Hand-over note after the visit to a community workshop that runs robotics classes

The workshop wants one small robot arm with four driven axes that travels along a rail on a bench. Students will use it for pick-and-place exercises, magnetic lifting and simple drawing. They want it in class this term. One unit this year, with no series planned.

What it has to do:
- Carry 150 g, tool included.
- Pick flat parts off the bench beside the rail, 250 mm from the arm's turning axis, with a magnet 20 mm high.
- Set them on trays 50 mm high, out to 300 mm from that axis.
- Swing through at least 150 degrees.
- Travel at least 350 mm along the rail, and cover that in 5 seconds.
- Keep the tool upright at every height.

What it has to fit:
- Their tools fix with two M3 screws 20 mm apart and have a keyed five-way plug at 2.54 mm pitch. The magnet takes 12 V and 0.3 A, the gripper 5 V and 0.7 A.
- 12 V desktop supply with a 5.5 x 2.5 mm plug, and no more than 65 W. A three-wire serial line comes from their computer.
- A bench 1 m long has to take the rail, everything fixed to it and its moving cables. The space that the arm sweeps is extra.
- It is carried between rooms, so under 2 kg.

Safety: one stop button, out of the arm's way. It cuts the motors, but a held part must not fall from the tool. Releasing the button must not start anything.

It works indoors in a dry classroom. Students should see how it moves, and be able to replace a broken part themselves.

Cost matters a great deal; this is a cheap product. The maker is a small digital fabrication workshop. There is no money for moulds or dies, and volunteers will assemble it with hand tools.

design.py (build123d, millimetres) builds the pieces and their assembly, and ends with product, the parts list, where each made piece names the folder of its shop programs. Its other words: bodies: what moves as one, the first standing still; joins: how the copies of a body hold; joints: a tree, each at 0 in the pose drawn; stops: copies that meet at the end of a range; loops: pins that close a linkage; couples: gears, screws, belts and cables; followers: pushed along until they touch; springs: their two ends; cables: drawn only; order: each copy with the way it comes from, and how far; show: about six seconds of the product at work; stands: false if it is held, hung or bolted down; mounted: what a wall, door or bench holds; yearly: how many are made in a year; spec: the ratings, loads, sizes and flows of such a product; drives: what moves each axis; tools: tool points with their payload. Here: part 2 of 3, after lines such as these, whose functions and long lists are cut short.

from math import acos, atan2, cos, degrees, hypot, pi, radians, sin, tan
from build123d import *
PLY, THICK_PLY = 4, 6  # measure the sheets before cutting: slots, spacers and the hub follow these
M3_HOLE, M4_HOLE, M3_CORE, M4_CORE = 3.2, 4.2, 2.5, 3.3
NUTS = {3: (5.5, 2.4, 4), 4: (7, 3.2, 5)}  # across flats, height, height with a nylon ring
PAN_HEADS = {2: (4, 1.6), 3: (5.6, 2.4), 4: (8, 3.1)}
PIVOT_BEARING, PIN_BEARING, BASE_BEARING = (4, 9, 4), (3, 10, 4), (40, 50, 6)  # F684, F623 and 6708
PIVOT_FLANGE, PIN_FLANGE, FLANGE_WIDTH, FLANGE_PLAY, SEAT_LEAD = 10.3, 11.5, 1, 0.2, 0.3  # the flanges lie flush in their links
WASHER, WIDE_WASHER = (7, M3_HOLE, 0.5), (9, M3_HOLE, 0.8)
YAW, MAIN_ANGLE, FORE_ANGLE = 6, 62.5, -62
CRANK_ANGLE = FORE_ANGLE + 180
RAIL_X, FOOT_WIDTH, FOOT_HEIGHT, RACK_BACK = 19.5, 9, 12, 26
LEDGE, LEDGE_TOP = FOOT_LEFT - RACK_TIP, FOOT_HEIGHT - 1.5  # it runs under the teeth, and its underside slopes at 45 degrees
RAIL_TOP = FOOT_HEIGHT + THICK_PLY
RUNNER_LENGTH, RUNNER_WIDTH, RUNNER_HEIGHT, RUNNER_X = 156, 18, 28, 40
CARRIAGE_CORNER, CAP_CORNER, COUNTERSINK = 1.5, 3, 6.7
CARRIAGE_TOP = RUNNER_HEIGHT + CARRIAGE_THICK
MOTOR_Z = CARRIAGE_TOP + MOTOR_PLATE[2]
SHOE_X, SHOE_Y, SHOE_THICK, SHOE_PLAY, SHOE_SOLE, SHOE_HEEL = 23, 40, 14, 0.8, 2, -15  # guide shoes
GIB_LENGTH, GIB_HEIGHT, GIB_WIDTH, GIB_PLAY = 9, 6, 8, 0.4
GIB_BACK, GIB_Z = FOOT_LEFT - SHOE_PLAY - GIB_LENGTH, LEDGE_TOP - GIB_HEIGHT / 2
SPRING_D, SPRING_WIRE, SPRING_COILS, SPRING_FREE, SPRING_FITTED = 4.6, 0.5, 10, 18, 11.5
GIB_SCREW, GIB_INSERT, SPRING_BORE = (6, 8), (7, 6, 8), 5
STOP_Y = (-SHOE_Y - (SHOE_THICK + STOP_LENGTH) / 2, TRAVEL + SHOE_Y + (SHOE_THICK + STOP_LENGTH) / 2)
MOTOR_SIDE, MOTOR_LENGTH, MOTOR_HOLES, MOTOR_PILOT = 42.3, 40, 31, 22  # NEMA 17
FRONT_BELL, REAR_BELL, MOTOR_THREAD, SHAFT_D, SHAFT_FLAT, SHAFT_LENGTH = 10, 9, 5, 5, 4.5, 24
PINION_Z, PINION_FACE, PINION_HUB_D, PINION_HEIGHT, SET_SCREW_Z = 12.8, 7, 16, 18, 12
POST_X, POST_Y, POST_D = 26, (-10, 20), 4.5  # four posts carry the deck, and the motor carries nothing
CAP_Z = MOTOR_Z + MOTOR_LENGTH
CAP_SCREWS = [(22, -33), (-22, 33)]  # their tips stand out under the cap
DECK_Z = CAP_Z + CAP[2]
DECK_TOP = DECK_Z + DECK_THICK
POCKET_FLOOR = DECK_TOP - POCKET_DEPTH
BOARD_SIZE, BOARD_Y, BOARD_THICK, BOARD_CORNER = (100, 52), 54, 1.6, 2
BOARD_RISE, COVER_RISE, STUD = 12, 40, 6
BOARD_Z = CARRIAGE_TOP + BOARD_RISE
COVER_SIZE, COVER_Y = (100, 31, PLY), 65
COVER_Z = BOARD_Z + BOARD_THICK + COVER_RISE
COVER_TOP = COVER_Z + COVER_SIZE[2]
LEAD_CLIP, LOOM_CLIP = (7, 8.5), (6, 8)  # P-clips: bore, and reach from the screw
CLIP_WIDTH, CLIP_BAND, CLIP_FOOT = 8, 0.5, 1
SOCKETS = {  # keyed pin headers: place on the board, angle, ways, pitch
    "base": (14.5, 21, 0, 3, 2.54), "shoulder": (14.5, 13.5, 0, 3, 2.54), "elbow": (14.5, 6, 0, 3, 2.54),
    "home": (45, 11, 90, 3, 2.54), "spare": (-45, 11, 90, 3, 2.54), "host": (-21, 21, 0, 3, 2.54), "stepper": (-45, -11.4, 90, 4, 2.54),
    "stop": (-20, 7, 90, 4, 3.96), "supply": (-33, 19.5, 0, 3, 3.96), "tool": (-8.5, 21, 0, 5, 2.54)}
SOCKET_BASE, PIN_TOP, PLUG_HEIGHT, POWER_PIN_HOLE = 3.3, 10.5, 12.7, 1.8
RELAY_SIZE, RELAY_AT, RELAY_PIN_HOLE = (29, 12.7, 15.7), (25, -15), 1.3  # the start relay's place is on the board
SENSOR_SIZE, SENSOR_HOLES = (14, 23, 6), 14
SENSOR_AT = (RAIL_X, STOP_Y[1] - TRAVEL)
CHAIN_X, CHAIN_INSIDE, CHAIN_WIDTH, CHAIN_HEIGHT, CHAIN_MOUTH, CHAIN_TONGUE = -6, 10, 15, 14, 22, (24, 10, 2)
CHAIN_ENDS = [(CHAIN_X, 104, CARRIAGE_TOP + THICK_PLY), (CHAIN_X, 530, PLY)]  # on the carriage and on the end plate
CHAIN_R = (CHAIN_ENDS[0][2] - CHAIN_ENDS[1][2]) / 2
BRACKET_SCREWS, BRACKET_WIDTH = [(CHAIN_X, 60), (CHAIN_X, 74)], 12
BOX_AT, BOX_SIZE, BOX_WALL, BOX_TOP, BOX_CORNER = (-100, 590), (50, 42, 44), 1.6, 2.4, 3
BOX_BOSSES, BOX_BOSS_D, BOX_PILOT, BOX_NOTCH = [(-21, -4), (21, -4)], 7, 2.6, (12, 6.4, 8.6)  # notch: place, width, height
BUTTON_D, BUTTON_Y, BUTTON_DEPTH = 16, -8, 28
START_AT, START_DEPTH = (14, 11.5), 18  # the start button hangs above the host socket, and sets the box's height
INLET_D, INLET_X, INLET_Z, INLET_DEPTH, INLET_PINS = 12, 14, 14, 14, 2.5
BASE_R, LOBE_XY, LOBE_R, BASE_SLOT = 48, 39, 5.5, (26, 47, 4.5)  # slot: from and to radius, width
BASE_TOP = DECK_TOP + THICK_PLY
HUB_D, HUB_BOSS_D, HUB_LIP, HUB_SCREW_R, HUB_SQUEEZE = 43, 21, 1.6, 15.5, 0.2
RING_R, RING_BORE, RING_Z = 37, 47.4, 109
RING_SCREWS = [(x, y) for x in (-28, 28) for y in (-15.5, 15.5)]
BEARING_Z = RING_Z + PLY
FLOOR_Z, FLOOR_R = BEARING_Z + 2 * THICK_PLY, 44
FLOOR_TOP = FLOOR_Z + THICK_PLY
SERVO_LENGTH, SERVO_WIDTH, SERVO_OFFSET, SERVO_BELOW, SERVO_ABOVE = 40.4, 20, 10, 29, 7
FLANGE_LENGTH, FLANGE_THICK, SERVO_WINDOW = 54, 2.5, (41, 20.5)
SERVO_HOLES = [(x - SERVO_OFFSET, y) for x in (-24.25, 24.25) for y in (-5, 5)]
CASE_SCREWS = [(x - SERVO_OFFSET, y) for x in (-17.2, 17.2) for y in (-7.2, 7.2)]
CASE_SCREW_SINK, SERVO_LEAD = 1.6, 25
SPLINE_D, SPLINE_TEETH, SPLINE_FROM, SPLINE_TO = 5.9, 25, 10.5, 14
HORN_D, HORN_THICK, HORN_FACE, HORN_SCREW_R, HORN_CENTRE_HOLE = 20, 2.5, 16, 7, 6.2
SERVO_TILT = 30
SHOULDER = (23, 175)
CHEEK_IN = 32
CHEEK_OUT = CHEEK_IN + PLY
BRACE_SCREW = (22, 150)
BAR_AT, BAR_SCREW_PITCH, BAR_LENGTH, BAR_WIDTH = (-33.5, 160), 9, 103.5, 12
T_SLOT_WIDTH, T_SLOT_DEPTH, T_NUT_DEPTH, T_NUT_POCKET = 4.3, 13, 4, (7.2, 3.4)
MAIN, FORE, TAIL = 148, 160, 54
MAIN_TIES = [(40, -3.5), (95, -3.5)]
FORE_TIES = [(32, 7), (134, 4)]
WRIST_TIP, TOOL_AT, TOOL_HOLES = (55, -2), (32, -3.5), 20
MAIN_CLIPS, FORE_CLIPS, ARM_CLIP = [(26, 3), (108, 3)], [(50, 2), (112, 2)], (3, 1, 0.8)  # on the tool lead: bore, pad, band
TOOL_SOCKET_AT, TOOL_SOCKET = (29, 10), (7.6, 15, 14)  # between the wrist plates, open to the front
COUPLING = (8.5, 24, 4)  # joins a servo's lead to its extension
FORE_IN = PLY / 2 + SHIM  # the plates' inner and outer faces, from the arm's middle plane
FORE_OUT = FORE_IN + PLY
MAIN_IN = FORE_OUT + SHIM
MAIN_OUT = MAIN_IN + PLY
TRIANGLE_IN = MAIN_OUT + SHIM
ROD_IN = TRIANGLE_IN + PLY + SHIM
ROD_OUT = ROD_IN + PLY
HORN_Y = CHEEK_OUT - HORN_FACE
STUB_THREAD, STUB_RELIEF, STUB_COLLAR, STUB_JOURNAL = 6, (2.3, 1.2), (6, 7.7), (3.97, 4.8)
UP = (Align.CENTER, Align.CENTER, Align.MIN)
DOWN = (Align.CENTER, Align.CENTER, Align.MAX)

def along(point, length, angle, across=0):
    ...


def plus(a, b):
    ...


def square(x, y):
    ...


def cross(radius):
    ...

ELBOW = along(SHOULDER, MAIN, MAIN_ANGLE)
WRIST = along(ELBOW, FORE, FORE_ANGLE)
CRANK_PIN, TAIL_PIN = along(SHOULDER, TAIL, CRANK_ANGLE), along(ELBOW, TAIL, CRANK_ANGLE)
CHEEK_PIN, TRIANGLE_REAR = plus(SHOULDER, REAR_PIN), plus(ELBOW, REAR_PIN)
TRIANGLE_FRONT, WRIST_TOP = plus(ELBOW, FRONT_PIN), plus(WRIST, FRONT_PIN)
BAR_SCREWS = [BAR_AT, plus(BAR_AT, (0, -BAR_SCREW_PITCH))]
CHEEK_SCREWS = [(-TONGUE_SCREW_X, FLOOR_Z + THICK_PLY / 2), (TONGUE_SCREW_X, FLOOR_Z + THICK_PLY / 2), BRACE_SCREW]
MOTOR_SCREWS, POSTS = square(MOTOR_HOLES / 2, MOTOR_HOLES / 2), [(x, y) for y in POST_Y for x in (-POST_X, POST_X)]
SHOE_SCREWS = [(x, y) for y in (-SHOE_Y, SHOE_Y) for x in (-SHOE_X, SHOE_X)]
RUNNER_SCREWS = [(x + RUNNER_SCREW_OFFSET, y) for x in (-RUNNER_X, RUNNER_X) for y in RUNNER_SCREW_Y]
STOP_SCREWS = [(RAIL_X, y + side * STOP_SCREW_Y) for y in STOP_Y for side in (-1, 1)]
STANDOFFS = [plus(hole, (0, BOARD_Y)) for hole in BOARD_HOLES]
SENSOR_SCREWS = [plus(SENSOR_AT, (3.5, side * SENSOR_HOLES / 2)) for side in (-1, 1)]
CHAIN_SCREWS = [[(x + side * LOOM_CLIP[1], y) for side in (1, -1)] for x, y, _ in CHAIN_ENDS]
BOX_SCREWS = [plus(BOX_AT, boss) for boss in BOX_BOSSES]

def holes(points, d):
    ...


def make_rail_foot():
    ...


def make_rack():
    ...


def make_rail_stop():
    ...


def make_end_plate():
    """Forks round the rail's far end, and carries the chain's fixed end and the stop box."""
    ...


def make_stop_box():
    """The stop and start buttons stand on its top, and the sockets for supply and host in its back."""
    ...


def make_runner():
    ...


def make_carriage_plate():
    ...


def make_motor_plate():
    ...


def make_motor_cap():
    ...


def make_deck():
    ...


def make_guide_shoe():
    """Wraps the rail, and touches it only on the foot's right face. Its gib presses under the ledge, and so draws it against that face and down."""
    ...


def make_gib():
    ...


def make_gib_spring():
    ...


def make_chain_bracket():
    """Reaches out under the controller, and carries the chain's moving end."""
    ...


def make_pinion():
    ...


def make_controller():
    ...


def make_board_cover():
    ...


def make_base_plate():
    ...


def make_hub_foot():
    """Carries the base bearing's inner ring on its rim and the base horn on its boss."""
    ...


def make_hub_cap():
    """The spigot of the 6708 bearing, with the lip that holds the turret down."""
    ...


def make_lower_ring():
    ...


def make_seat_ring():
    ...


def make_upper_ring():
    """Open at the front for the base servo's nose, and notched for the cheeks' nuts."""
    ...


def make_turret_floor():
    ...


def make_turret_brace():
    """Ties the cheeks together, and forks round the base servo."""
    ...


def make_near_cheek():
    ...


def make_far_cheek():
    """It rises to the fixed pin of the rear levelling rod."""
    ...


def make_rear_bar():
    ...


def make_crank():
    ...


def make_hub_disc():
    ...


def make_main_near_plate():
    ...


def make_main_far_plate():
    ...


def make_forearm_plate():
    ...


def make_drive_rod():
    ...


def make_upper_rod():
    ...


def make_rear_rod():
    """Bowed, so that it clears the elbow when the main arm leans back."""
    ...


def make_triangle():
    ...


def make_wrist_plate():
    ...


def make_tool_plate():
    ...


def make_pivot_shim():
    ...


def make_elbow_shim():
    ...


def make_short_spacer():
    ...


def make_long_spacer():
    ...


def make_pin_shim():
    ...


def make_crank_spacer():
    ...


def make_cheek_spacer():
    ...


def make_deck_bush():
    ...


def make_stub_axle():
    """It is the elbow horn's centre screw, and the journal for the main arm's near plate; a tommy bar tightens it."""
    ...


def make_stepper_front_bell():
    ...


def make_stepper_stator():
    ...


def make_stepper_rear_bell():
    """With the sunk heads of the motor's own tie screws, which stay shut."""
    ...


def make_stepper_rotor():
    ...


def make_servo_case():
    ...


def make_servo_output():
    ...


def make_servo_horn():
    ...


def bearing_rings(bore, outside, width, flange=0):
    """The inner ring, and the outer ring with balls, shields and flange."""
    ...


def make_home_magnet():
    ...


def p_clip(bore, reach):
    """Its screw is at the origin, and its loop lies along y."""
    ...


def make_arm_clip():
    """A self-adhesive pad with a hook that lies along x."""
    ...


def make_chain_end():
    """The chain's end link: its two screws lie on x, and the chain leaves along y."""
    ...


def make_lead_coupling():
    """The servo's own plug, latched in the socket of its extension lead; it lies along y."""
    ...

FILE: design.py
def make_tool_socket():
    """Takes a tool's keyed five-way plug; its mouth faces +z, and its ways lie along y."""
    ways, pitch = SOCKETS["tool"][3:]
    with BuildPart() as socket:
        Box(*TOOL_SOCKET, align=UP)
        with BuildSketch(Plane.XY.offset(TOOL_SOCKET[2])):
            Rectangle(5.8, ways * pitch + 0.2)
            with Locations((-2.4, 0)):
                Rectangle(1, ways * pitch - 2.2, mode=Mode.SUBTRACT)
            with GridLocations(0, pitch, 1, ways):
                Circle(0.4, mode=Mode.SUBTRACT)
        extrude(amount=-8, mode=Mode.SUBTRACT)
        with GridLocations(0, pitch, 1, ways):
            Box(2, pitch - 0.6, 3, mode=Mode.SUBTRACT)
    return socket.part


def inlet_pins(ways):
    return [along((0, 0), INLET_PINS, 360 * way / ways) for way in range(ways)]


def inlet(ways, mouth, pins):
    """A round panel socket with solder lugs; the panel's face is z = 0."""
    with BuildPart() as socket:
        Cylinder(INLET_D / 2 + 1.5, 2, align=UP)
        Cylinder(INLET_D / 2, 7, align=DOWN)
        Cylinder(INLET_D / 2 - 1.5, INLET_DEPTH - 3, align=DOWN)
        with Locations(*inlet_pins(ways)):
            Cylinder(0.8, INLET_DEPTH, align=DOWN)
        with BuildSketch(Plane.XY.offset(2)):
            Circle(mouth / 2)
            holes(*pins)
        extrude(amount=-9, mode=Mode.SUBTRACT)
    return socket.part


def make_home_switch():
    with BuildPart() as switch:
        with BuildSketch():
            RectangleRounded(*SENSOR_SIZE[:2], 1)
            holes([(x - SENSOR_AT[0], y - SENSOR_AT[1]) for x, y in SENSOR_SCREWS], M3_HOLE)
        extrude(amount=SENSOR_SIZE[2])
        with Locations((0, 0, SENSOR_SIZE[2] / 2)):
            Box(SENSOR_SIZE[0], SENSOR_SIZE[1], SENSOR_SIZE[2], align=(Align.MIN, Align.CENTER, Align.MIN), mode=Mode.SUBTRACT)
    return switch.part


def make_stop_button():
    with BuildPart() as button:
        Cylinder(BUTTON_D / 2, 11, align=DOWN)
        Cylinder(7, 22, align=DOWN)
        with Locations((0, -3, -BUTTON_DEPTH), (0, 3, -BUTTON_DEPTH)):
            Box(2.8, 0.6, BUTTON_DEPTH - 22, align=UP)
        Cylinder(9, 4, align=UP)
        Cylinder(5.5, 10, align=UP)
        with Locations((0, 0, 10)):
            Cylinder(12, 9, align=UP)
        fillet(button.edges().sort_by(Axis.Z)[-1], 4)
    return button.part


def make_start_button():
    """It stands much lower than the stop button, so that a hand that strikes that one misses it."""
    with BuildPart() as button:
        Cylinder(INLET_D / 2, 9, align=DOWN)
        Cylinder(5, 13, align=DOWN)
        with Locations((-2.5, 0, -START_DEPTH), (2.5, 0, -START_DEPTH)):
            Box(0.6, 2.8, START_DEPTH - 13, align=UP)
        Cylinder(7, 2, align=UP)
        Cylinder(4.5, 3.5, align=UP)
    return button.part


def make_start_relay():
    with BuildPart() as relay:
        Box(*RELAY_SIZE, align=UP)
        chamfer(relay.faces().sort_by(Axis.Z)[-1].edges(), 0.5)
    return relay.part


def panel_nut(d, flats):
    with BuildPart() as ring:
        with BuildSketch():
            RegularPolygon(flats / 2, 6, major_radius=False)
            holes([(0, 0)], d)
        extrude(amount=3)
    return ring.part


def standoff(length):
    with BuildPart() as post:
        with BuildSketch():
            RegularPolygon(2.5, 6, major_radius=False)
        extrude(amount=length)
        Cylinder(1.5, STUD, align=DOWN)
        with Locations((0, 0, length)):
            Hole(1.5, 7)
    return post.part


def header(ways, pitch):
    """A pin header with a wall that keys and holds its plug."""
    with BuildPart() as part:
        Box(ways * pitch, 5.8, SOCKET_BASE, align=UP)
        with Locations((0, -2.4)):
            Box(ways * pitch - 2.2, 1, 11.7, align=UP)
        with GridLocations(pitch, 0, ways, 1):
            Cylinder(0.4, PIN_TOP, align=UP)
    return part.part


def plug(ways, pitch):
    with BuildPart() as part:
        with BuildSketch():
            Rectangle(ways * pitch, 5.6)
            with Locations((0, -2.4)):
                Rectangle(ways * pitch - 2, 1.1, mode=Mode.SUBTRACT)
            with GridLocations(pitch, 0, ways, 1):
                Circle(0.4, mode=Mode.SUBTRACT)
        extrude(amount=PLUG_HEIGHT)
        with Locations((0, 0, PLUG_HEIGHT)), GridLocations(pitch, 0, ways, 1):
            Box(pitch - 0.6, 2.2, SOCKET_BASE + PLUG_HEIGHT - PIN_TOP + 1, align=DOWN, mode=Mode.SUBTRACT)
    return part.part


# ================================================================ Standard parts
def shank(d, length):
    Cylinder(d / 2, length - 0.12 * d, align=DOWN)
    with Locations((0, 0, -length)):
        Cone(0.38 * d, d / 2, 0.12 * d, align=UP)


def hex_socket(flats, top, depth):
    with BuildSketch(Plane.XY.offset(top - depth)) as socket:
        RegularPolygon(flats / 2, 6, major_radius=False)
    return socket.sketch


def pan_screw(d, length):
    across, high = PAN_HEADS[d]
    with BuildPart() as screw:
        Cylinder(across / 2, high, align=UP)
        fillet(screw.edges().sort_by(Axis.Z)[-1], 0.6 * high)
        with Locations(Location((0, 0, high), (0, 0, 45)), Location((0, 0, high), (0, 0, -45))):
            Box(d, 0.2 * d, 1.2 * high, mode=Mode.SUBTRACT)
        shank(d, length)
    return screw.part


def button_screw(length):
    socket = hex_socket(2.5, 2.2, 1.6)
    with BuildPart() as screw:
        with BuildSketch(Plane.XZ):
            with BuildLine():
                Polyline((1.6, 2.2), (0, 2.2), (0, 0), (3.8, 0), (3.8, 0.4))
                RadiusArc((3.8, 0.4), (1.6, 2.2), -3.6)
            make_face()
        revolve(axis=Axis.Z)
        extrude(socket, 1.6, mode=Mode.SUBTRACT)
        shank(4, length)
    return screw.part


def countersunk_screw(length):
    socket = hex_socket(2, 0, 1.3)
    with BuildPart() as screw:
        Cone(1.5, COUNTERSINK / 2, COUNTERSINK / 2 - 1.5, align=DOWN)
        shank(3, length)
        extrude(socket, 1.3, mode=Mode.SUBTRACT)
    return screw.part


def wood_screw(d, length):
    with BuildPart() as screw:
        Cone(d / 2, d, d / 2, align=DOWN)
        Cylinder(d / 2, length - 1.2 * d, align=DOWN)
        with Locations((0, 0, -length)):
            Cone(0.1, d / 2, 1.2 * d, align=UP)
        with Locations(Rot(0, 0, 0), Rot(0, 0, 90)):
            Box(d, 0.2 * d, 0.8 * d, mode=Mode.SUBTRACT)
    return screw.part


def set_screw(d, length):
    socket = hex_socket(d / 2, 0, 2)
    with BuildPart() as screw:
        shank(d, length)
        extrude(socket, 2, mode=Mode.SUBTRACT)
    return screw.part


def nut(d, locking=False):
    flats, high, locked = NUTS[d]
    with BuildPart() as part:
        Cylinder(0.58 * flats, high, align=UP)
        chamfer(part.edges().filter_by(GeomType.CIRCLE), 0.075 * flats)
        with BuildSketch():
            RegularPolygon(flats / 2, 6, major_radius=False)
        extrude(amount=high, mode=Mode.INTERSECT)
        if locking:
            Cylinder(0.47 * flats, locked, align=UP)
            fillet(part.edges().sort_by(Axis.Z)[-1], 0.5)
        Hole(d / 2)
    return part.part


def sleeve(outside, bore, length, align=UP):
    with BuildPart() as part:
        Cylinder(outside / 2, length, align=align)
        if bore:
            Hole(bore / 2)
    return part.part


# ================================================================ Places
TURRET = Rot(0, 0, YAW)
OVER = Rot(180, 0, 0)


def facing_near(point, y, angle=0):
    """In the arm's plane at y, with z toward the near cheek."""
    return TURRET * Pos(point[0], y, point[1]) * Rot(90, 0, 0) * Rot(0, 0, angle)


def facing_far(point, y, angle=0):
    return facing_near(point, y, angle) * OVER


def turned(x, y, z):
    """A point or direction of the turret, on the carriage's axes."""
    return [*along((0, 0), x, YAW, y), z]


def arm_point(point, y=0):
    return turned(point[0], y, point[1])


# The base, shoulder and elbow servos, and their horns
SERVOS = [TURRET * Pos(0, 0, FLOOR_TOP) * Rot(0, 0, 180) * OVER, facing_near(SHOULDER, CHEEK_OUT, SERVO_TILT), facing_far(SHOULDER, -CHEEK_OUT, SERVO_TILT)]
HORNS = [Pos(0, 0, FLOOR_TOP) * OVER, facing_near(SHOULDER, CHEEK_OUT, MAIN_ANGLE), facing_far(SHOULDER, -CHEEK_OUT, CRANK_ANGLE)]
PIVOT_BEARINGS = [facing_near(point, y) for point, y in (
    (SHOULDER, -MAIN_IN), (ELBOW, -FORE_IN), (ELBOW, FORE_OUT), (WRIST, -FORE_IN), (WRIST, FORE_OUT),
    (ELBOW, TRIANGLE_IN + PLY), (TAIL_PIN, PLY / 2), (TRIANGLE_REAR, ROD_OUT), (WRIST_TOP, ROD_OUT))]
PIN_BEARINGS = [facing_near(point, y) for point, y in ((CRANK_PIN, PLY / 2), (CHEEK_PIN, ROD_OUT), (TRIANGLE_FRONT, ROD_OUT))]
PIVOT_SHIMS = [facing_near(ELBOW, -FORE_OUT), facing_near(WRIST, -FORE_OUT), facing_far(WRIST, FORE_OUT),
               facing_near(TAIL_PIN, -PLY / 2), facing_far(TAIL_PIN, PLY / 2), facing_near(TRIANGLE_REAR, ROD_IN)]
MAIN_TIE_POINTS = [along(SHOULDER, x, MAIN_ANGLE, y) for x, y in MAIN_TIES]
FORE_TIE_POINTS = [along(ELBOW, x, FORE_ANGLE, y) for x, y in FORE_TIES]
WRIST_TIE = plus(WRIST, WRIST_TIP)
HEADERS = {name: Pos(x, BOARD_Y + y, BOARD_Z + BOARD_THICK) * Rot(0, 0, angle) for name, (x, y, angle, _, _) in SOCKETS.items()}
THREE_WAY = [name for name, socket in SOCKETS.items() if socket[3:] == SOCKETS["base"][3:]]
CLIP_STANDOFF, CLIP_SERVO_HOLE = STANDOFFS[2], SERVO_HOLES[3]  # the screws that hold the servo leads' clips
CLIPS = [Pos(*CLIP_STANDOFF, COVER_TOP) * Rot(0, 0, -90), SERVOS[0] * Pos(*CLIP_SERVO_HOLE, -FLANGE_THICK) * Rot(0, 180, 0)]
ON_HEADER = Pos(0, 0, SOCKET_BASE)
LOOSE_PLUG = Pos(-104, -10, 65) * Rot(0, 135, 0)
LEFTWARD = Rot(0, -90, 0)
SET_SCREW_AT = Pos(-PINION_HUB_D / 2, 0, PINION_Z + SET_SCREW_Z) * LEFTWARD
SHOES = (-SHOE_Y, SHOE_Y)
LOOM_CLIPS = [Pos(*screws[0], z + CHAIN_TONGUE[2]) for screws, (_, _, z) in zip(CHAIN_SCREWS, CHAIN_ENDS)]
CHAIN_FIXINGS = [(x, y, z, thick, CHAIN_TONGUE[2] + CLIP_FOOT * (x > CHAIN_X))  # place, the wood under it, and what lies under the nut
                 for screws, (_, _, z), thick in zip(CHAIN_SCREWS, CHAIN_ENDS, (THICK_PLY, PLY)) for x, y in screws]
BOX = Pos(*BOX_AT, PLY)
BUTTON = BOX * Pos(0, BUTTON_Y, BOX_SIZE[2])
START = BOX * Pos(*START_AT, BOX_SIZE[2])
INLETS = [BOX * Pos(x, BOX_SIZE[1] / 2, INLET_Z) * Rot(-90, 0, 0) for x in (-INLET_X, INLET_X)]  # supply and host
COUPLINGS = [TURRET * Pos(-49, 15, 136) * Rot(0, 0, 35) * Rot(-55, 0, 0) * Pos(0, 0, (COUPLING[2] + 1) * (1 - n)) for n in range(3)]  # they hang behind the turret
ARM_CLIPS = [*[facing_near(SHOULDER, MAIN_IN, MAIN_ANGLE) * Pos(x, y) for x, y in MAIN_CLIPS], *[facing_near(ELBOW, FORE_IN, FORE_ANGLE) * Pos(x, y) for x, y in FORE_CLIPS]]
TOOL_SOCKET_PLACE = facing_near(plus(WRIST, TOOL_SOCKET_AT), MAIN_IN - TOOL_SOCKET[1] / 2) * Rot(0, 90, 0) * Rot(0, 0, 90)

if __name__ == "__main__":
    rail_stop, runner, shoe, rear_bar, hub_disc = make_rail_stop(), make_runner(), make_guide_shoe(), make_rear_bar(), make_hub_disc()
    forearm_plate, wrist_plate = make_forearm_plate(), make_wrist_plate()
    pivot_shim, short_spacer, long_spacer = make_pivot_shim(), make_short_spacer(), make_long_spacer()
    servo_case, servo_output, servo_horn = make_servo_case(), make_servo_output(), make_servo_horn()
    pivot_inner, pivot_outer = bearing_rings(*PIVOT_BEARING, PIVOT_FLANGE)
    pin_inner, pin_outer = bearing_rings(*PIN_BEARING, PIN_FLANGE)
    base_inner, base_outer = bearing_rings(*BASE_BEARING)
    m3 = {length: pan_screw(3, length) for length in (6, 8, 10, 12, 16, 18, 20, 22, 25, 30)}
    m4 = {length: pan_screw(4, length) for length in (12, 16, 20, 28, 30, 35, 40)}
    m2_screw, stop_screw, cap_screw = pan_screw(2, 20), wood_screw(2.5, 20), countersunk_screw(25)
    runner_screw, shoe_screw, chain_screw, box_screw = button_screw(16), button_screw(20), countersunk_screw(12), wood_screw(3, 12)
    gib, gib_spring, gib_screw, gib_insert = make_gib(), make_gib_spring(), set_screw(*GIB_SCREW), sleeve(*GIB_INSERT, DOWN)
    elbow_shim, deck_bush, washer, wide_washer = make_elbow_shim(), make_deck_bush(), sleeve(*WASHER), sleeve(*WIDE_WASHER)
    m3_nut, m4_nut, m3_locknut, m4_locknut = nut(3), nut(4), nut(3, True), nut(4, True)
    shoe_insert, post = sleeve(5, 4, 6, DOWN), sleeve(POST_D, 3, MOTOR_LENGTH)
    board_standoff, cover_standoff = standoff(BOARD_RISE), standoff(COVER_RISE)
    small_header, small_plug = header(*SOCKETS["base"][3:]), plug(*SOCKETS["base"][3:])
    lead_clip, loom_clip, arm_clip, chain_end = p_clip(*LEAD_CLIP), p_clip(*LOOM_CLIP), make_arm_clip(), make_chain_end()
    coupling, inlet_nut = make_lead_coupling(), panel_nut(INLET_D, 14)
    sides = ((facing_far, 1), (facing_near, -1))

    assembly = Compound(children=[
        Pos(0, 0, 0) * make_rail_foot(),  # Rail foot-1
        Pos(0, 0, FOOT_HEIGHT) * make_rack(),  # Rack-1
        *[Pos(RAIL_X, y, RAIL_TOP) * rail_stop for y in STOP_Y],  # Rail stop
        *[Pos(x, y, RAIL_TOP + THICK_PLY) * stop_screw for x, y in STOP_SCREWS],  # Stop screw
        Pos(RAIL_X, STOP_Y[1], RAIL_TOP) * make_home_magnet(),  # Home magnet-1
        Pos(0, 0, 0) * make_end_plate(),  # End plate-1
        BOX * make_stop_box(),  # Stop box-1
        *[Pos(x, y, 0) * OVER * box_screw for x, y in BOX_SCREWS],  # Box screw
        BUTTON * make_stop_button(),  # Stop button-1
        BUTTON * Pos(0, 0, -BOX_TOP) * OVER * panel_nut(BUTTON_D, 19),  # Button nut-1
        START * make_start_button(),  # Start button-1
        INLETS[0] * inlet(2, 5.7, ([(0, 0)], 2.5)),  # Supply socket-1
        INLETS[1] * inlet(3, 9, (inlet_pins(3), 1)),  # Host socket-1
        *[place * Pos(0, 0, -BOX_WALL) * OVER * inlet_nut for place in INLETS],  # Socket nut
        START * Pos(0, 0, -BOX_TOP) * OVER * inlet_nut,  # Socket nut
        *[Pos(*place) * chain_end for place in CHAIN_ENDS],  # Chain end
        *[place * loom_clip for place in LOOM_CLIPS],  # Loom clip
        *[Pos(x, y, z - thick) * OVER * chain_screw for x, y, z, thick, _ in CHAIN_FIXINGS],  # Chain screw
        *[Pos(x, y, z + grip) * Rot(0, 0, 30) * m3_nut for x, y, z, _, grip in CHAIN_FIXINGS],  # Chain nut

        Pos(0, 0, RUNNER_HEIGHT) * make_carriage_plate(),  # Carriage plate-1
        *[Pos(x, 0, 0) * runner for x in (-RUNNER_X, RUNNER_X)],  # Runner
        *[Pos(x, y, CARRIAGE_TOP) * runner_screw for x, y in RUNNER_SCREWS],  # Runner screw
        *[Pos(0, y, 0) * shoe for y in SHOES],  # Guide shoe
        *[Pos(GIB_BACK, y + GIB_WIDTH / 2, LEDGE_TOP - GIB_HEIGHT) * Rot(90, 0, 0) * gib for y in SHOES],  # Gib
        *[Pos(GIB_BACK, y, GIB_Z) * LEFTWARD * gib_spring for y in SHOES],  # Gib spring
        *[Pos(GIB_BACK - SPRING_FITTED - GIB_SCREW[1], y, GIB_Z) * LEFTWARD * gib_screw for y in SHOES],  # Gib screw
        *[Pos(SHOE_HEEL, y, GIB_Z) * LEFTWARD * gib_insert for y in SHOES],  # Gib insert
        *[Pos(x, y, RUNNER_HEIGHT) * shoe_insert for x, y in SHOE_SCREWS],  # Shoe insert
        *[Pos(x, y, MOTOR_Z) * shoe_screw for x, y in SHOE_SCREWS],  # Shoe screw
        Pos(0, 0, CARRIAGE_TOP) * make_motor_plate(),  # Motor plate-1
        Pos(0, 0, MOTOR_Z) * make_stepper_front_bell(),  # Stepper front bell-1
        Pos(0, 0, MOTOR_Z) * make_stepper_stator(),  # Stepper stator-1
        Pos(0, 0, MOTOR_Z) * make_stepper_rear_bell(),  # Stepper rear bell-1
        Pos(0, 0, MOTOR_Z) * make_stepper_rotor(),  # Stepper rotor-1
        *[Pos(x, y, CARRIAGE_TOP) * OVER * m3[10] for x, y in MOTOR_SCREWS],  # Motor screw
        Pos(0, 0, PINION_Z) * make_pinion(),  # Pinion-1
        SET_SCREW_AT * sleeve(4, 3, 4, DOWN),  # Pinion insert-1
        SET_SCREW_AT * set_screw(3, 6),  # Set screw-1
        *[Pos(x, y, MOTOR_Z) * washer for x, y in POSTS],  # Post washer
        *[Pos(x, y, MOTOR_Z + WASHER[2]) * post for x, y in POSTS],  # Deck post
        *[Pos(x, y, CARRIAGE_TOP) * OVER * m3[12] for x, y in POSTS],  # Post foot screw
        *[Pos(x, y, CAP_Z + WASHER[2]) * deck_bush for x, y in POSTS],  # Deck bush
        *[Pos(x, y, POCKET_FLOOR) * wide_washer for x, y in POSTS],  # Deck washer
        *[Pos(x, y, POCKET_FLOOR + WIDE_WASHER[2]) * m3[20] for x, y in POSTS],  # Post screw
        Pos(0, 0, CAP_Z) * make_motor_cap(),  # Motor cap-1
        Pos(0, 0, DECK_Z) * make_deck(),  # Deck-1
        *[Pos(x, y, DECK_TOP) * cap_screw for x, y in CAP_SCREWS],  # Cap screw

        Pos(*SENSOR_AT, CARRIAGE_TOP) * make_home_switch(),  # Home switch-1
        *[Pos(x, y, CARRIAGE_TOP + SENSOR_SIZE[2] / 2) * m3[10] for x, y in SENSOR_SCREWS],  # Switch screw
        Pos(0, 0, CARRIAGE_TOP) * make_chain_bracket(),  # Chain bracket-1
        *[Pos(x, y, CARRIAGE_TOP + THICK_PLY) * m3[12] for x, y in BRACKET_SCREWS],  # Bracket screw
        *[Pos(x, y, CARRIAGE_TOP) * board_standoff for x, y in STANDOFFS],  # Board standoff
        Pos(0, BOARD_Y, BOARD_Z) * make_controller(),  # Controller-1
        *[HEADERS[name] * small_header for name in THREE_WAY],  # Header
        HEADERS["stepper"] * header(*SOCKETS["stepper"][3:]),  # Stepper header-1
        HEADERS["stop"] * header(*SOCKETS["stop"][3:]),  # Stop header-1
        HEADERS["supply"] * header(*SOCKETS["supply"][3:]),  # Supply header-1
        HEADERS["tool"] * header(*SOCKETS["tool"][3:]),  # Tool header-1
        Pos(RELAY_AT[0], BOARD_Y + RELAY_AT[1], BOARD_Z + BOARD_THICK) * make_start_relay(),  # Start relay-1
        *[HEADERS[name] * ON_HEADER * small_plug for name in THREE_WAY],  # Plug
        LOOSE_PLUG * small_plug,  # Plug
        HEADERS["stepper"] * ON_HEADER * plug(*SOCKETS["stepper"][3:]),  # Stepper plug-1
        HEADERS["stop"] * ON_HEADER * plug(*SOCKETS["stop"][3:]),  # Stop plug-1
        HEADERS["supply"] * ON_HEADER * plug(*SOCKETS["supply"][3:]),  # Supply plug-1
        HEADERS["tool"] * ON_HEADER * plug(*SOCKETS["tool"][3:]),  # Tool plug-1
        *[Pos(x, y, BOARD_Z + BOARD_THICK) * cover_standoff for x, y in STANDOFFS],  # Cover standoff
        Pos(0, COVER_Y, COVER_Z) * make_board_cover(),  # Board cover-1
        *[Pos(x, y, COVER_TOP + CLIP_FOOT * ((x, y) == CLIP_STANDOFF)) * m3[10] for x, y in STANDOFFS],  # Cover screw
        *[place * lead_clip for place in CLIPS],  # Lead clip
        *[place * coupling for place in COUPLINGS],  # Lead coupling

        Pos(0, 0, DECK_TOP) * make_base_plate(),  # Base plate-1
        *[Pos(x, y, BASE_TOP) * m4[20] for x, y in square(LOBE_XY, LOBE_XY)],  # Base screw
        *[Pos(x, y, DECK_Z) * OVER * Rot(0, 0, 30) * m4_nut for x, y in square(LOBE_XY, LOBE_XY)],  # Base nut
        Pos(0, 0, BASE_TOP) * make_hub_foot(),  # Hub foot-1
        Pos(0, 0, BEARING_Z + HUB_SQUEEZE) * make_hub_cap(),  # Hub cap-1
        *[Pos(x, y, DECK_TOP) * OVER * m3[20] for x, y in cross(HORN_SCREW_R)],  # Hub screw
        *[Pos(x, y, DECK_TOP) * OVER * m3[22] for x, y in cross(HUB_SCREW_R)],  # Hub cap screw
        Pos(0, 0, BEARING_Z) * base_inner,  # Base bearing inner-1
        Pos(0, 0, BEARING_Z) * base_outer,  # Base bearing outer-1
        TURRET * Pos(0, 0, RING_Z) * make_lower_ring(),  # Lower ring-1
        TURRET * Pos(0, 0, BEARING_Z) * make_seat_ring(),  # Seat ring-1
        TURRET * Pos(0, 0, BEARING_Z + THICK_PLY) * make_upper_ring(),  # Upper ring-1
        TURRET * Pos(0, 0, FLOOR_Z) * make_turret_floor(),  # Turret floor-1
        *[TURRET * Pos(x, y, FLOOR_TOP) * m3[25] for x, y in RING_SCREWS],  # Ring screw
        *[TURRET * Pos(x, y, RING_Z) * OVER * m3_nut for x, y in RING_SCREWS],  # Ring nut

        *[place * servo_case for place in SERVOS],  # Servo case
        *[place * Pos(x, y, CASE_SCREW_SINK - SERVO_BELOW) * OVER * m2_screw for place in SERVOS for x, y in CASE_SCREWS],  # Case screw
        *[place * servo_output for place in HORNS],  # Servo output
        *[place * servo_horn for place in HORNS],  # Servo horn
        *[place * Pos(0, 0, HORN_FACE) * m3[6] for place in HORNS[:2]],  # Horn screw
        *[SERVOS[0] * Pos(x, y, -FLANGE_THICK - CLIP_FOOT * ((x, y) == CLIP_SERVO_HOLE)) * OVER * m3[12] for x, y in SERVO_HOLES],  # Base servo screw
        *[SERVOS[0] * Pos(x, y, THICK_PLY) * Rot(0, 0, 30) * m3_nut for x, y in SERVO_HOLES],  # Servo nut
        *[place * Pos(x, y, -FLANGE_THICK) * OVER * m3[10] for place in SERVOS[1:] for x, y in SERVO_HOLES],  # Servo screw
        *[place * Pos(x, y, PLY) * Rot(0, 0, 30) * m3_nut for place in SERVOS[1:] for x, y in SERVO_HOLES],  # Servo nut

        TURRET * Pos(0, 0, BRACE_SCREW[1] - THICK_PLY / 2) * make_turret_brace(),  # Turret brace-1
        facing_near((0, 0), CHEEK_OUT) * make_far_cheek(),  # Far cheek-1
        facing_near((0, 0), -CHEEK_IN) * make_near_cheek(),  # Near cheek-1
        *[facing(point, side * CHEEK_OUT) * m4[16] for facing, side in sides for point in CHEEK_SCREWS],  # Cheek screw
        *[facing(point, side * (CHEEK_IN - T_NUT_DEPTH), 30) * OVER * m4_nut for facing, side in sides for point in CHEEK_SCREWS],  # Cheek nut
        *[facing_near(BAR_AT, y) * rear_bar for y in (CHEEK_IN, PLY - CHEEK_IN)],  # Rear bar
        *[facing(point, side * CHEEK_OUT) * m4[12] for facing, side in sides for point in BAR_SCREWS],  # Bar screw
        *[facing(point, side * (CHEEK_IN - PLY)) * OVER * m4_nut for facing, side in sides for point in BAR_SCREWS],  # Bar nut

        *[facing_near(SHOULDER, y, MAIN_ANGLE) * hub_disc for y in (HORN_Y, HORN_Y - PLY)],  # Hub disc
        facing_near(SHOULDER, MAIN_OUT, MAIN_ANGLE) * make_main_far_plate(),  # Main far plate-1
        facing_near(SHOULDER, -MAIN_IN, MAIN_ANGLE) * make_main_near_plate(),  # Main near plate-1
        *[facing_near(SHOULDER, MAIN_IN, MAIN_ANGLE) * Pos(x, y) * m3[16] for x, y in cross(HORN_SCREW_R)],  # Main hub screw
        *[facing_near(point, MAIN_OUT) * long_spacer for point in (*MAIN_TIE_POINTS, WRIST_TIE, WRIST_TOP)],  # Long spacer
        *[facing_near(point, -MAIN_OUT) * m4[28] for point in (*MAIN_TIE_POINTS, WRIST_TIE)],  # Tie screw
        *[facing_far(point, MAIN_OUT) * m4_nut for point in (*MAIN_TIE_POINTS, WRIST_TIE)],  # Tie nut
        facing_near(SHOULDER, PLY - HORN_Y, CRANK_ANGLE) * make_crank(),  # Crank-1
        *[facing_far(SHOULDER, PLY - HORN_Y, CRANK_ANGLE) * Pos(x, y) * m3[8] for x, y in cross(HORN_SCREW_R)],  # Crank screw
        facing_far(SHOULDER, -HORN_Y) * make_stub_axle(),  # Stub axle-1
        *[facing_near(ELBOW, y, FORE_ANGLE) * forearm_plate for y in (-FORE_IN, FORE_OUT)],  # Forearm plate
        *[facing_near(point, FORE_IN) * short_spacer for point in (*FORE_TIE_POINTS, ELBOW, WRIST)],  # Short spacer
        facing_near(WRIST_TOP, ROD_IN) * short_spacer,  # Short spacer
        facing_near(FORE_TIE_POINTS[0], -FORE_OUT) * m3[18],  # Upper forearm screw-1
        facing_far(FORE_TIE_POINTS[0], FORE_OUT) * m3_nut,  # Upper forearm nut-1
        *[facing_near(point, -FORE_OUT) * m4[20] for point in (FORE_TIE_POINTS[1], TAIL_PIN)],  # Forearm screw
        facing_far(FORE_TIE_POINTS[1], FORE_OUT) * m4_locknut,  # Forearm locknut-1
        facing_near(CRANK_PIN, PLY / 2, MAIN_ANGLE) * make_drive_rod(),  # Drive rod-1
        facing_near(CHEEK_PIN, ROD_OUT, MAIN_ANGLE) * make_rear_rod(),  # Rear rod-1
        facing_near(TRIANGLE_FRONT, ROD_OUT, FORE_ANGLE) * make_upper_rod(),  # Upper rod-1
        facing_near(ELBOW, TRIANGLE_IN + PLY) * make_triangle(),  # Triangle-1
        *[facing_near(WRIST, y) * wrist_plate for y in (-MAIN_IN, MAIN_OUT)],  # Wrist plate
        TURRET * Pos(WRIST[0] + TOOL_AT[0], 0, WRIST[1] + TOOL_AT[1] - PLY / 2) * make_tool_plate(),  # Tool plate-1
        TOOL_SOCKET_PLACE * make_tool_socket(),  # Tool socket-1
        *[place * arm_clip for place in ARM_CLIPS],  # Arm clip

        *[place * pivot_inner for place in PIVOT_BEARINGS],  # Pivot bearing inner
        *[place * pivot_outer for place in PIVOT_BEARINGS],  # Pivot bearing outer
        *[place * pin_inner for place in PIN_BEARINGS],  # Pin bearing inner
        *[place * pin_outer for place in PIN_BEARINGS],  # Pin bearing outer
        *[place * pivot_shim for place in PIVOT_SHIMS],  # Pivot shim
        *[place * elbow_shim for place in (facing_far(ELBOW, FORE_OUT), facing_near(ELBOW, TRIANGLE_IN))],  # Elbow shim
        facing_near(TRIANGLE_FRONT, ROD_IN) * make_pin_shim(),  # Pin shim-1
        facing_far(CRANK_PIN, -HORN_Y) * make_crank_spacer(),  # Crank spacer-1
        facing_near(CHEEK_PIN, CHEEK_OUT) * make_cheek_spacer(),  # Cheek spacer-1
        facing_near(ELBOW, -MAIN_OUT) * m4[35],  # Elbow pivot-1
        facing_near(WRIST, -MAIN_OUT) * m4[30],  # Wrist pivot-1
        facing_near(WRIST_TOP, -MAIN_OUT) * m4[40],  # Wrist top pivot-1
        facing_near(TRIANGLE_REAR, TRIANGLE_IN) * m4[16],  # Triangle pivot-1
        facing_near(CRANK_PIN, -HORN_Y) * m3[30],  # Crank pin-1

        facing_near(CHEEK_PIN, ROD_IN) * m3[25],  # Cheek pin-1
        facing_near(TRIANGLE_FRONT, TRIANGLE_IN) * m3[16],  # Triangle pin-1
        *[facing_far(point, y) * m4_locknut for point, y in ((ELBOW, TRIANGLE_IN + PLY), (WRIST, MAIN_OUT), (WRIST_TOP, ROD_OUT), (TRIANGLE_REAR, ROD_OUT), (TAIL_PIN, FORE_OUT))],  # Pivot locknut
        *[facing_far(point, y) * m3_locknut for point, y in ((CRANK_PIN, PLY / 2), (CHEEK_PIN, CHEEK_OUT), (TRIANGLE_FRONT, ROD_OUT))],  # Pin locknut
    ])


# ================================================================ Product
def named(piece, *numbers):
    return [f"{piece}-{n}" for n in numbers or (1,)]


def span(piece, first, last):
    return named(piece, *range(first, last + 1))


def one_each(*pieces):
    return [f"{piece}-1" for piece in pieces]


def made(material, finish, *pieces):
    return {piece: {"folder": piece.lower().replace(" ", "_"), "material": material, "finish": finish} for piece in pieces}


def bought(finish, sizes):
    return {piece: {"bought": size, "finish": finish} for piece, size in sizes.items()}


def thread(d, start, end, x=0, y=0, male=False):
    return {"male": male, "d": d, "pitch": {2: 0.4, 3: 0.5, 12: 1, 16: 1}[d], "from": [x, y, start], "to": [x, y, end]}


def hinge(name, on, moves, point, y=0, **more):
    """A pivot of the linkage; a positive angle lifts what lies ahead of it."""
    return {"name": name, "type": "hinge", "on": on, "moves": moves, "at": arm_point(point, y), "axis": NEAR, **more}


def loop(first, second, point, y=0):
    return {"between": [first, second], "at": arm_point(point, y), "axis": NEAR}


def put(copies, way=None, travel=40):
    copies = [copies] if isinstance(copies, str) else copies
    return {"put": copies, "from": way, "travel": travel} if way else {"put": copies}


def group(name, *steps):
    return {"group": name, "steps": list(steps)}


def fitted(name, plate, pivots=(), pins=(), near=(), far=()):
    """A plate with its bearings bonded in, and with the shims, clips and sockets that are bonded to it from either side."""
    rings = [[f"{kind} bearing inner-{n}", f"{kind} bearing outer-{n}"] for kind, numbers in (("Pivot", pivots), ("Pin", pins)) for n in numbers]
    return group(name, put(plate), *[put(copies, NEAR, 10) for copies in (*rings, *near)], *[put(copy, FAR, 10) for copy in far])


def chain_end_steps(n, plate, *more):
    pair = (2 * n - 1, 2 * n)
    return group(f"chain end {n}", put(plate), put(named("Chain screw", *pair), BELOW), put(f"Chain end-{n}", ABOVE), put(f"Loom clip-{n}", ABOVE),
                 put(named("Chain nut", *pair), ABOVE), *more)


def servo_steps(n, out):
    """A servo as it is sold; out is the way that its bottom faces."""
    return group(f"servo {n}", put([f"Servo case-{n}", f"Servo output-{n}"]), put(span("Case screw", 4 * n - 3, 4 * n), out, 30))


ABOVE, BELOW, FRONT, REAR, LEFT, RIGHT = [0, 0, 1], [0, 0, -1], [0, -1, 0], [0, 1, 0], [-1, 0, 0], [1, 0, 0]
NEAR, FAR = turned(0, -1, 0), turned(0, 1, 0)
WOOD, WHITE = "plywood", "white plastic"
YELLOW_ZINC = "brass"
STEPPER = "NEMA 17 stepper motor 42 x 40, 1.8 deg, 1.5 A, 0.4 N m"
SERVO = "standard metal-geared servo MG996R, 6 V 2.5 A, 1.08 N m"
SLEWING = "ball bearing 6708-2RS 40x50x6"
F684, F623 = "flanged ball bearing F684ZZ 4x9x4", "flanged ball bearing F623ZZ 3x10x4"
BOARD_HEADERS = span("Header", 1, 6) + one_each("Stepper header", "Stop header", "Supply header", "Tool header", "Start relay")  # the relay is soldered in with them
BOARD_PLUGS = span("Plug", 1, 6) + one_each("Stepper plug", "Stop plug", "Supply plug", "Tool plug")
GIBS = list(zip((1, 2), ("front gib", "rear gib"), SHOES))


def point_on(place, x=0, y=0, z=0):
    return [round(v, 2) for v in (place * Pos(x, y, z)).position]


def into_plug(name, way):
    """The last points of a wire that goes down through one way of a plug to its pin on the controller."""
    ways, pitch = SOCKETS[name][3:]
    x, top = (way - (ways - 1) / 2) * pitch, SOCKET_BASE + PLUG_HEIGHT
    return [["carriage", point_on(HEADERS[name], x, 0, z), BELOW] for z in (top + 4, PIN_TOP)]


def via(body, points, shift=(0, 0, 0)):
    """Points in a body's own axes; on the links they are (along, across, toward the near cheek)."""
    place = {"turret": TURRET, "main arm": facing_near(SHOULDER, 0, MAIN_ANGLE), "forearm": facing_near(ELBOW, 0, FORE_ANGLE),
             "wrist": facing_near(WRIST, 0)}.get(body, Pos(0, 0, 0))
    return [[body, point_on(place * Pos(*shift), *point)] for point in points]


def wire(d, colour, *stretches):
    """A cable through points; where a point gives no direction, it runs parallel to the line between that point's neighbours."""
    points = [point for stretch in stretches for point in stretch]
    for k, point in enumerate(points):
        if len(point) == 2:
            way = Vector(points[min(k + 1, len(points) - 1)][1]) - Vector(points[max(k - 1, 0)][1])
            point.append([round(v, 3) for v in way.normalized()])
    return {"d": d, "finish": f"{colour} plastic", "through": points}


def abreast(points, across, up):
    """One core's way in a bundle, beside and above the way through points; it doesn't twist."""
    core, side = [], None
    for body, at, way in wire(0, "", [point[:] for point in points])["through"]:
        ahead = Vector(way)
        side = (ahead.cross(Vector(ABOVE)) if side is None else side - ahead * side.dot(ahead)).normalized()
        core.append([body, [round(v, 2) for v in Vector(at) + side * across + side.cross(ahead) * up], way])
    return core


def heading(body, place, at, way):
    """A point and a direction, both given in the axes of a placed piece."""
    return [[body, point_on(place, *at), [round(v, 3) for v in (place * Pos(*way)).position - place.position]]]


def through_clip(body, place, clip, across=0, up=0, way=1):
    bore, reach = clip
    return [point for end in (-way, way) for point in heading(body, place, (across - reach, end * CLIP_WIDTH / 2, bore / 2 + CLIP_BAND + up), (0, way, 0))]


def to_the_board(first, across, up, last):
    """From the turret in a slack loop for the base's half turn, through the cover's clip, and round the cover's rear edge."""
    slack = [(-61, 52, 108), (-55, 85, 118), (-53, 118, 120), (-58, 133, 107), (-65, 114, 97), (-61, 90, 95.5)]
    return (abreast(first + via("carriage", slack), across, up) + through_clip("carriage", CLIPS[0], LEAD_CLIP, across, up)
            + abreast(via("carriage", last), across, up))


def servo_lead(n, name, on_turret):
    """Three cores from a servo's grommet through the turret's clip to their coupling, and three of the extension from there to a plug."""
    x, y = SOCKETS[name][:2]
    up, ahead, cores = CORE * (1 - n) - 0.9, (0, 1, 0), []
    for way, colour in enumerate(("#4a2812", "#c0281e", "#e8701a")):
        across, pin = CORE * (1 - way), 2.54 * (1 - way)
        cores.append(wire(CORE, colour, heading("turret", SERVOS[n], (SERVO_LENGTH / 2 - SERVO_OFFSET + 1, across, -SERVO_LEAD), (1, 0, 0)),
                          abreast(via("turret", on_turret), across, up), through_clip("turret", CLIPS[1], LEAD_CLIP, across, up),
                          abreast(via("turret", [(-25, 14.5, 138.5), (-32, 15.5, 142), (-40, 11, 145)]), across, up),
                          heading("turret", COUPLINGS[n], (pin, -4, 0), ahead), heading("turret", COUPLINGS[n], (pin, 1.4, 0), ahead)))
        under_cover = [(-22, 88, 94), (0, 100, 86), (x - 2, 91, 78 + 2.5 * n), (x, BOARD_Y + y + 6, 76 + 2.5 * n)]
        cores.append(wire(CORE, colour, *[heading("turret", COUPLINGS[n], (pin, COUPLING[1] + out, 0), ahead) for out in (-1.4, 4)],
                          to_the_board([], across, up, under_cover), into_plug(name, way)))
    return cores


def round_the_cheek(side):
    return [(x, side * y, z) for x, y, z in ((43.5, 58, 174), (42, 52, 160), (36, 45, 143), (34.5, 35, 135), (29, 24, 138), (8, 19, 138))]


def tool_core(way, colour):
    """From the wrist's socket between the links' plates, with slack round each pivot's spacer, through the shoulder's axis and both P-clips to its plug."""
    bore, pad, _ = ARM_CLIP
    in_clip = lambda body, n: [point for end in (3, -3) for point in heading(body, ARM_CLIPS[n], (end, 0, pad + bore / 2), (-1, 0, 0))]
    x, y = SOCKETS["tool"][:2]
    on_arm = (via("wrist", [(17, 5, 0), (7, -2.5, 0)]) + via("forearm", [(FORE + 4, -5.3, 0), (FORE - 3, -6.2, 0), (FORE_TIES[1][0], -1.4, 0)])
              + in_clip("forearm", 3) + in_clip("forearm", 2) + via("forearm", [(FORE_TIES[0][0], 1.5, 0), (14, 4, 0), (0, 8, 0)])
              + via("main arm", [(MAIN + 7, 3.7, 0), (MAIN - 1, 8, 0), (MAIN - 13, 4.5, 0), (MAIN - 25, 3, -1)])
              + in_clip("main arm", 1) + in_clip("main arm", 0) + via("main arm", [(10, 3, -1.5)])
              + via("turret", [(15, 0, 173), (-2, -2, 168), (-16, -8, 163), (-24, -16, 153), (-24, -22, 145), (-23, -17, 140)]))
    across, up = along((0, 0), 0.85, 72 * way)
    pin = SOCKETS["tool"][4] * (2 - way)
    past_couplings = via("turret", [(-24.5, 16, 140), (-32, 21, 145), (-43, 24, 146), (-53, 28, 138), (-60, 35, 122)])
    return wire(1, colour, *[heading("wrist", TOOL_SOCKET_PLACE, (0, pin, z), (0, 0, -1)) for z in (1.4, -2)], abreast(on_arm, across, up),
                through_clip("turret", CLIPS[1], LEAD_CLIP, across, up + 2),
                to_the_board(past_couplings, across, up + 2, [(-24, 86, 95), (x - 1, 92, 87), (x, BOARD_Y + y + 8, 77)]), into_plug("tool", way))


def chain_way(start, end):
    """Along the middle of the chain, from and to so far before the mouths of its end links."""
    (x, moving, top), (_, fixed, bottom) = [(x, y + CHAIN_MOUTH, z + CHAIN_HEIGHT / 2) for x, y, z in CHAIN_ENDS]
    bend = fixed + 8
    return [["carriage", [x, moving - start, top], REAR], ["rail", [x, bend, top], REAR], ["rail", [x, bend + CHAIN_R, top - CHAIN_R], BELOW],
            ["rail", [x, bend, bottom], FRONT], ["rail", [x, fixed - end, bottom], FRONT]]


def loom_core(d, colour, name, way, across, up, in_box, lug):
    """From a plug on the controller through the chain, gripped by a P-clip at each end, to a lug in the stop box."""
    from_plug = [[body, at, ABOVE] for body, at, _ in into_plug(name, way)[::-1]]
    x, y, z = from_plug[-1][1]
    notch, depth = BOX_AT[0] + BOX_NOTCH[0], BOX_AT[1] - BOX_SIZE[1] / 2
    on_plate = via("rail", [(-13, 516, 8.5), (-26, 516, 7.5), (-44, 535, 7.5), (-72, 550, 8), (notch + 3, depth - 12, 9)])
    in_loom = (through_clip("carriage", LOOM_CLIPS[0], LOOM_CLIP) + chain_way(CHAIN_HEIGHT, CHAIN_HEIGHT) + through_clip("rail", LOOM_CLIPS[1], LOOM_CLIP, way=-1)
               + on_plate + [["rail", [notch, depth + out, PLY + BOX_NOTCH[2] - BOX_NOTCH[1] / 2], REAR] for out in (-2, 3)])
    arch = [(x + 1, y + 7, z + 7), *[(x + 3, 80, z + 5)] * (y < 70), ((x + 2 * CHAIN_X) / 3 + across, 89 + up, 58 + up)]
    return wire(d, colour, from_plug, via("carriage", arch), abreast(in_loom, across, up), via("rail", in_box, (*BOX_AT, PLY)), lug)


def inlet_lug(n, ways, way):
    return [point for out in (3, 0) for point in heading("rail", INLETS[n], (*inlet_pins(ways)[way], -INLET_DEPTH - out), (0, 0, 1))]


def bundle(k, turns=8):
    """The loose turns in which a wire's spare length hangs beside the deck."""
    return [(-60 - 2.4 * i + 1.5 * (k % 2), -10 + (6 + k) * cos(radians(90 * i + 12 * k)), 69 + 0.5 * i + (6 + 0.8 * k) * sin(radians(90 * i + 12 * k)))
            for i in range(turns)]


# Supply rails
#   12 V, 5.2 A at most with one tool: a 7 A desktop supply, by the stop box's socket, two 0.75 mm2 cores in the chain, J1 and fuse F1 (6.3 A);
#     it stays live for the Arduino Nano and the tool, which so keeps hold of its load when the robot is stopped
#   12 V switched: out to the stop button and back (J2, two 0.75 mm2 cores in the chain), then through the start relay K1;
#     4.2 A for the converter, 0.5 A for the DRV8825
#   6 V, 8 A: LMZ13608 step-down module, for the three servos, which take 7.5 A when all stall; each has its own slow fuse of 1 A (F2 to F4)
#   5 V, 1 A: R-78E converter with its own current limit, for a gripper's servo
#   5 V, 0.1 A: the Nano's regulator, for the DRV8825's setting pins and the home switch's pull-up
# Loads and inputs
#   rail stepper, 1.5 A a phase, switched off at rest: DRV8825, J3, four 0.33 mm2 wires whose spare length hangs in a bundle
#   base, shoulder and elbow servos, 2.5 A at stall: pins D11, D10 and D9, J4 to J6; each servo's own 300 mm lead reaches its coupling
#     behind the turret, and a 0.33 mm2 extension with a keyed plug goes on from there
#   tool: J9, five 0.08 mm2 cores to the wrist's socket: ground, 5 V and pulse (D5) for a gripper's mini servo of 0.7 A;
#     12 V through F5 (0.5 A) and the switch Q1 (D3), with its flyback diode, for a magnet of 0.3 A
#   home switch: pin D2, J7, two wires; host: J10, three serial cores in the chain to the stop box's socket; J8: the loose spare lead, pins A4 and A5
#   stop button: also read at pin A0; the 6 V converter runs only while pin D4 is high, so after a stop it stays off until the host resets it
#   start button: fed from the stop button's return side, it pulls in K1 through a 0.33 mm2 core in the chain; K1's second contact then feeds
#     its own coil (0.03 A, with a flyback diode) from that same side. J2 has four ways, one of them empty, so that its plug doesn't fit J1
#   the servos hold their own potentiometers and drivers; there is no brake or fan, so the arm sinks when the stop button is pressed
CORE = 1.3
cables = [
    # The desktop supply's barrel plug, and its cord, which lies still on the bench behind the stop box
    wire(9, "black", *[heading("rail", INLETS[0], (0, 0, z), (0, 0, 1)) for z in (2.5, 26)]),
    wire(3.5, "black", *[heading("rail", INLETS[0], (0, sag, z), (0, 0, 1)) for sag, z in ((0, 0), (0, 30), (PLY + INLET_Z - 2, 75), (PLY + INLET_Z - 2, 90))]),
    wire(CHAIN_HEIGHT, "black", chain_way(0, 0)),
    loom_core(2, "#c0281e", "supply", 2, 1, 1, [(10, -6, 3), (-2, 0, 4), (-11, 0, 11)], inlet_lug(0, 2, 0)),
    loom_core(2, "black", "supply", 0, -1, 1, [(8, -5, 2), (-5, -1, 2), (-15, -1, 9)], inlet_lug(0, 2, 1)),
    *[loom_core(2, "#c0281e", "stop", k, side, -1, [(9, BUTTON_Y - 4 + side, 9)], heading("rail", BUTTON, (1.4, 3 * side, 1.5 - BUTTON_DEPTH), LEFT))
      for k, side in enumerate((-1, 1), 1)],
    loom_core(CORE, "#d8c428", "stop", 3, 0, -2.3, [(12.5, -8, 16), (15, 2, 25)], heading("rail", START, (2.5, -1.4, 1.5 - START_DEPTH), REAR)),
    wire(CORE, "#c0281e", heading("rail", BUTTON, (1.4, 3, 4 - BUTTON_DEPTH), RIGHT), via("rail", [(8, 1, 22)], (*BOX_AT, PLY)),
         heading("rail", START, (-2.5, -1.4, 1.5 - START_DEPTH), REAR)),
    *[loom_core(CORE, colour, "host", k, *along((0, 0), 2.3, 90 * k), [(14 - k, -6, 9)], inlet_lug(1, 3, k)) for k, colour in enumerate(("#2e8b3d", "white", "black"))],
    *[tool_core(k, colour) for k, colour in enumerate(("black", "#c0281e", "#e8701a", "#d8c428", "white"))],
    *servo_lead(0, "base", [(-17, -4, 154), (-19, -13, 148), (-21, -16, 141), (-22.5, -13, 137.5)]),
    *servo_lead(1, "shoulder", round_the_cheek(1) + [(-12, 16, 142), (-17, 8, 146), (-28, -2, 146), (-35, -10, 141), (-28, -15, 138)]),
    *servo_lead(2, "elbow", round_the_cheek(-1) + [(-10, -18, 138), (-20, -14, 137.5)]),
    *[wire(1.4, colour, [["carriage", [-MOTOR_SIDE / 2, round(1.4 * k - 2.1, 1), 75], LEFT]],
           via("carriage", [(-29, -2, 66), (-37, -8, 52), (-48, -10, 56)], (0, 1.4 * k - 2, 0)),
           via("carriage", bundle(k)), via("carriage", [(-72, 12, 68), (-54, 29, 78)], (0, 1.4 * k, 0.5 * k)), into_plug("stepper", k))
      for k, colour in enumerate(("#6a2c86", "black", "#7d3f9c", "white"))],
    *[wire(1.3, colour, [["carriage", point_on(LOOSE_PLUG, 2.54 * (k - 1), 0, PLUG_HEIGHT + out)] for out in (-0.9, 3)],
           via("carriage", [(-85.5, -10, 50), (-80, -10, 56), (-79, -12, 68), (-73, -12, 78), (-63, -4, 72), (-56, 16, 76), (-54, 50, 75)], (0.8 * k, 1.1 * k, 0)),
           into_plug("spare", k))
      for k, colour in enumerate(("#2e8b3d", "#d8c428", "black"))],
    *[wire(CORE, "black", via("carriage", [(SENSOR_AT[0] - 4.2, SENSOR_AT[1] + SENSOR_SIZE[1] / 2, CARRIAGE_TOP + 3), (17, 78, 37.5), (24, 86, 48), (33, 85, 66), (39, 73, 76)],
                              (1.4 * k, 0, 0)), into_plug("home", k))
      for k in (0, 1)],
]

product = {
    "name": "A plywood four-axis arm on a rail",
    "yearly": 1,
    "pieces": {
        **made("plywood", WOOD, "Rack", "Rail stop", "Base plate", "Lower ring", "Seat ring", "Upper ring", "Turret floor", "Turret brace",
               "Near cheek", "Far cheek", "Rear bar", "Crank", "Hub disc", "Main near plate", "Main far plate", "Forearm plate",
               "Drive rod", "Rear rod", "Upper rod", "Triangle", "Wrist plate", "Tool plate", "Board cover", "End plate", "Chain bracket"),
        **made("beech", "beech", "Rail foot"),
        **made("HDPE", WHITE, "Carriage plate", "Runner", "Motor cap", "Deck"),
        **made("acetal (POM)", WHITE, "Hub foot", "Hub cap", "Gib"),
        **made("PETG", WHITE, "Guide shoe", "Pinion", "Stop box"),
        **made("spring steel", "steel", "Gib spring"),
        **made("acrylic", "clear", "Motor plate"),
        **made("aluminium 6061-T6", "aluminium", "Pivot shim", "Elbow shim", "Short spacer", "Long spacer", "Pin shim", "Crank spacer", "Cheek spacer", "Deck bush"),
        "Stub axle": {"folder": "stub_axle", "material": "brass C360", "finish": "brass", "threads": [thread(3, -STUB_RELIEF[1], -STUB_THREAD, male=True)]},
        **made("FR4", "green", "Controller"),
        "Stepper front bell": {"bought": STEPPER, "finish": "aluminium", "grams": 40, "threads": [thread(3, 0, MOTOR_THREAD, x, y) for x, y in MOTOR_SCREWS]},
        "Stepper stator": {"bought": STEPPER, "finish": "black paint", "grams": 135},
        "Stepper rear bell": {"bought": STEPPER, "finish": "aluminium", "grams": 35},
        "Stepper rotor": {"bought": STEPPER, "finish": "steel", "grams": 70},
        "Servo case": {"bought": SERVO, "finish": "#3a3a3c plastic", "grams": 48, "threads": [thread(2, CASE_SCREW_SINK - SERVO_BELOW, 24 - SERVO_BELOW, x, y) for x, y in CASE_SCREWS]},
        "Servo output": {"bought": SERVO, "finish": "brass", "grams": 4, "threads": [thread(3, SPLINE_TO, SPLINE_TO - 6)]},
        "Servo horn": {"bought": "aluminium disc horn 25T, 20 mm", "finish": "aluminium", "material": "aluminium 6061-T6", "grams": 2.5,
                       "threads": [thread(3, HORN_FACE, HORN_FACE - HORN_THICK, x, y) for x, y in cross(HORN_SCREW_R)]},
        "Base bearing inner": {"bought": SLEWING, "finish": "steel", "grams": 8},
        "Base bearing outer": {"bought": SLEWING, "finish": "steel", "grams": 15},
        "Deck post": {"bought": "round standoff M3 x 40, tapped through", "finish": "blackened steel", "grams": 2.8, "threads": [thread(3, 0, MOTOR_LENGTH)]},
        **{piece: {"bought": f"aluminium hexagon standoff M3 x {length}, male and female", "finish": "aluminium", "material": "aluminium 6061-T6", "grams": grams,
                   "threads": [thread(3, 0, -STUD, male=True), thread(3, length, length - 7)]}
           for piece, length, grams in (("Board standoff", BOARD_RISE, 0.7), ("Cover standoff", COVER_RISE, 2.3))},
        **{f"{kind} {part}".strip().capitalize(): {"bought": f"keyed {part}, {size}", "finish": finish, "material": "PA6", "grams": 0.5}
           for kind, size in (("", "3 ways at 2.54, 4 A"), ("Stepper", "4 ways at 2.54, 4 A"), ("Stop", "4 ways at 3.96, 7 A"),
                              ("Supply", "3 ways at 3.96, 7 A"), ("Tool", "5 ways at 2.54, 4 A"))
           for part, finish in (("header", WHITE), ("plug", "black plastic"))},
        "Home switch": {"bought": "reed switch 23 x 14 x 6 with flange, 24 V 0.5 A", "finish": "black plastic", "grams": 3},
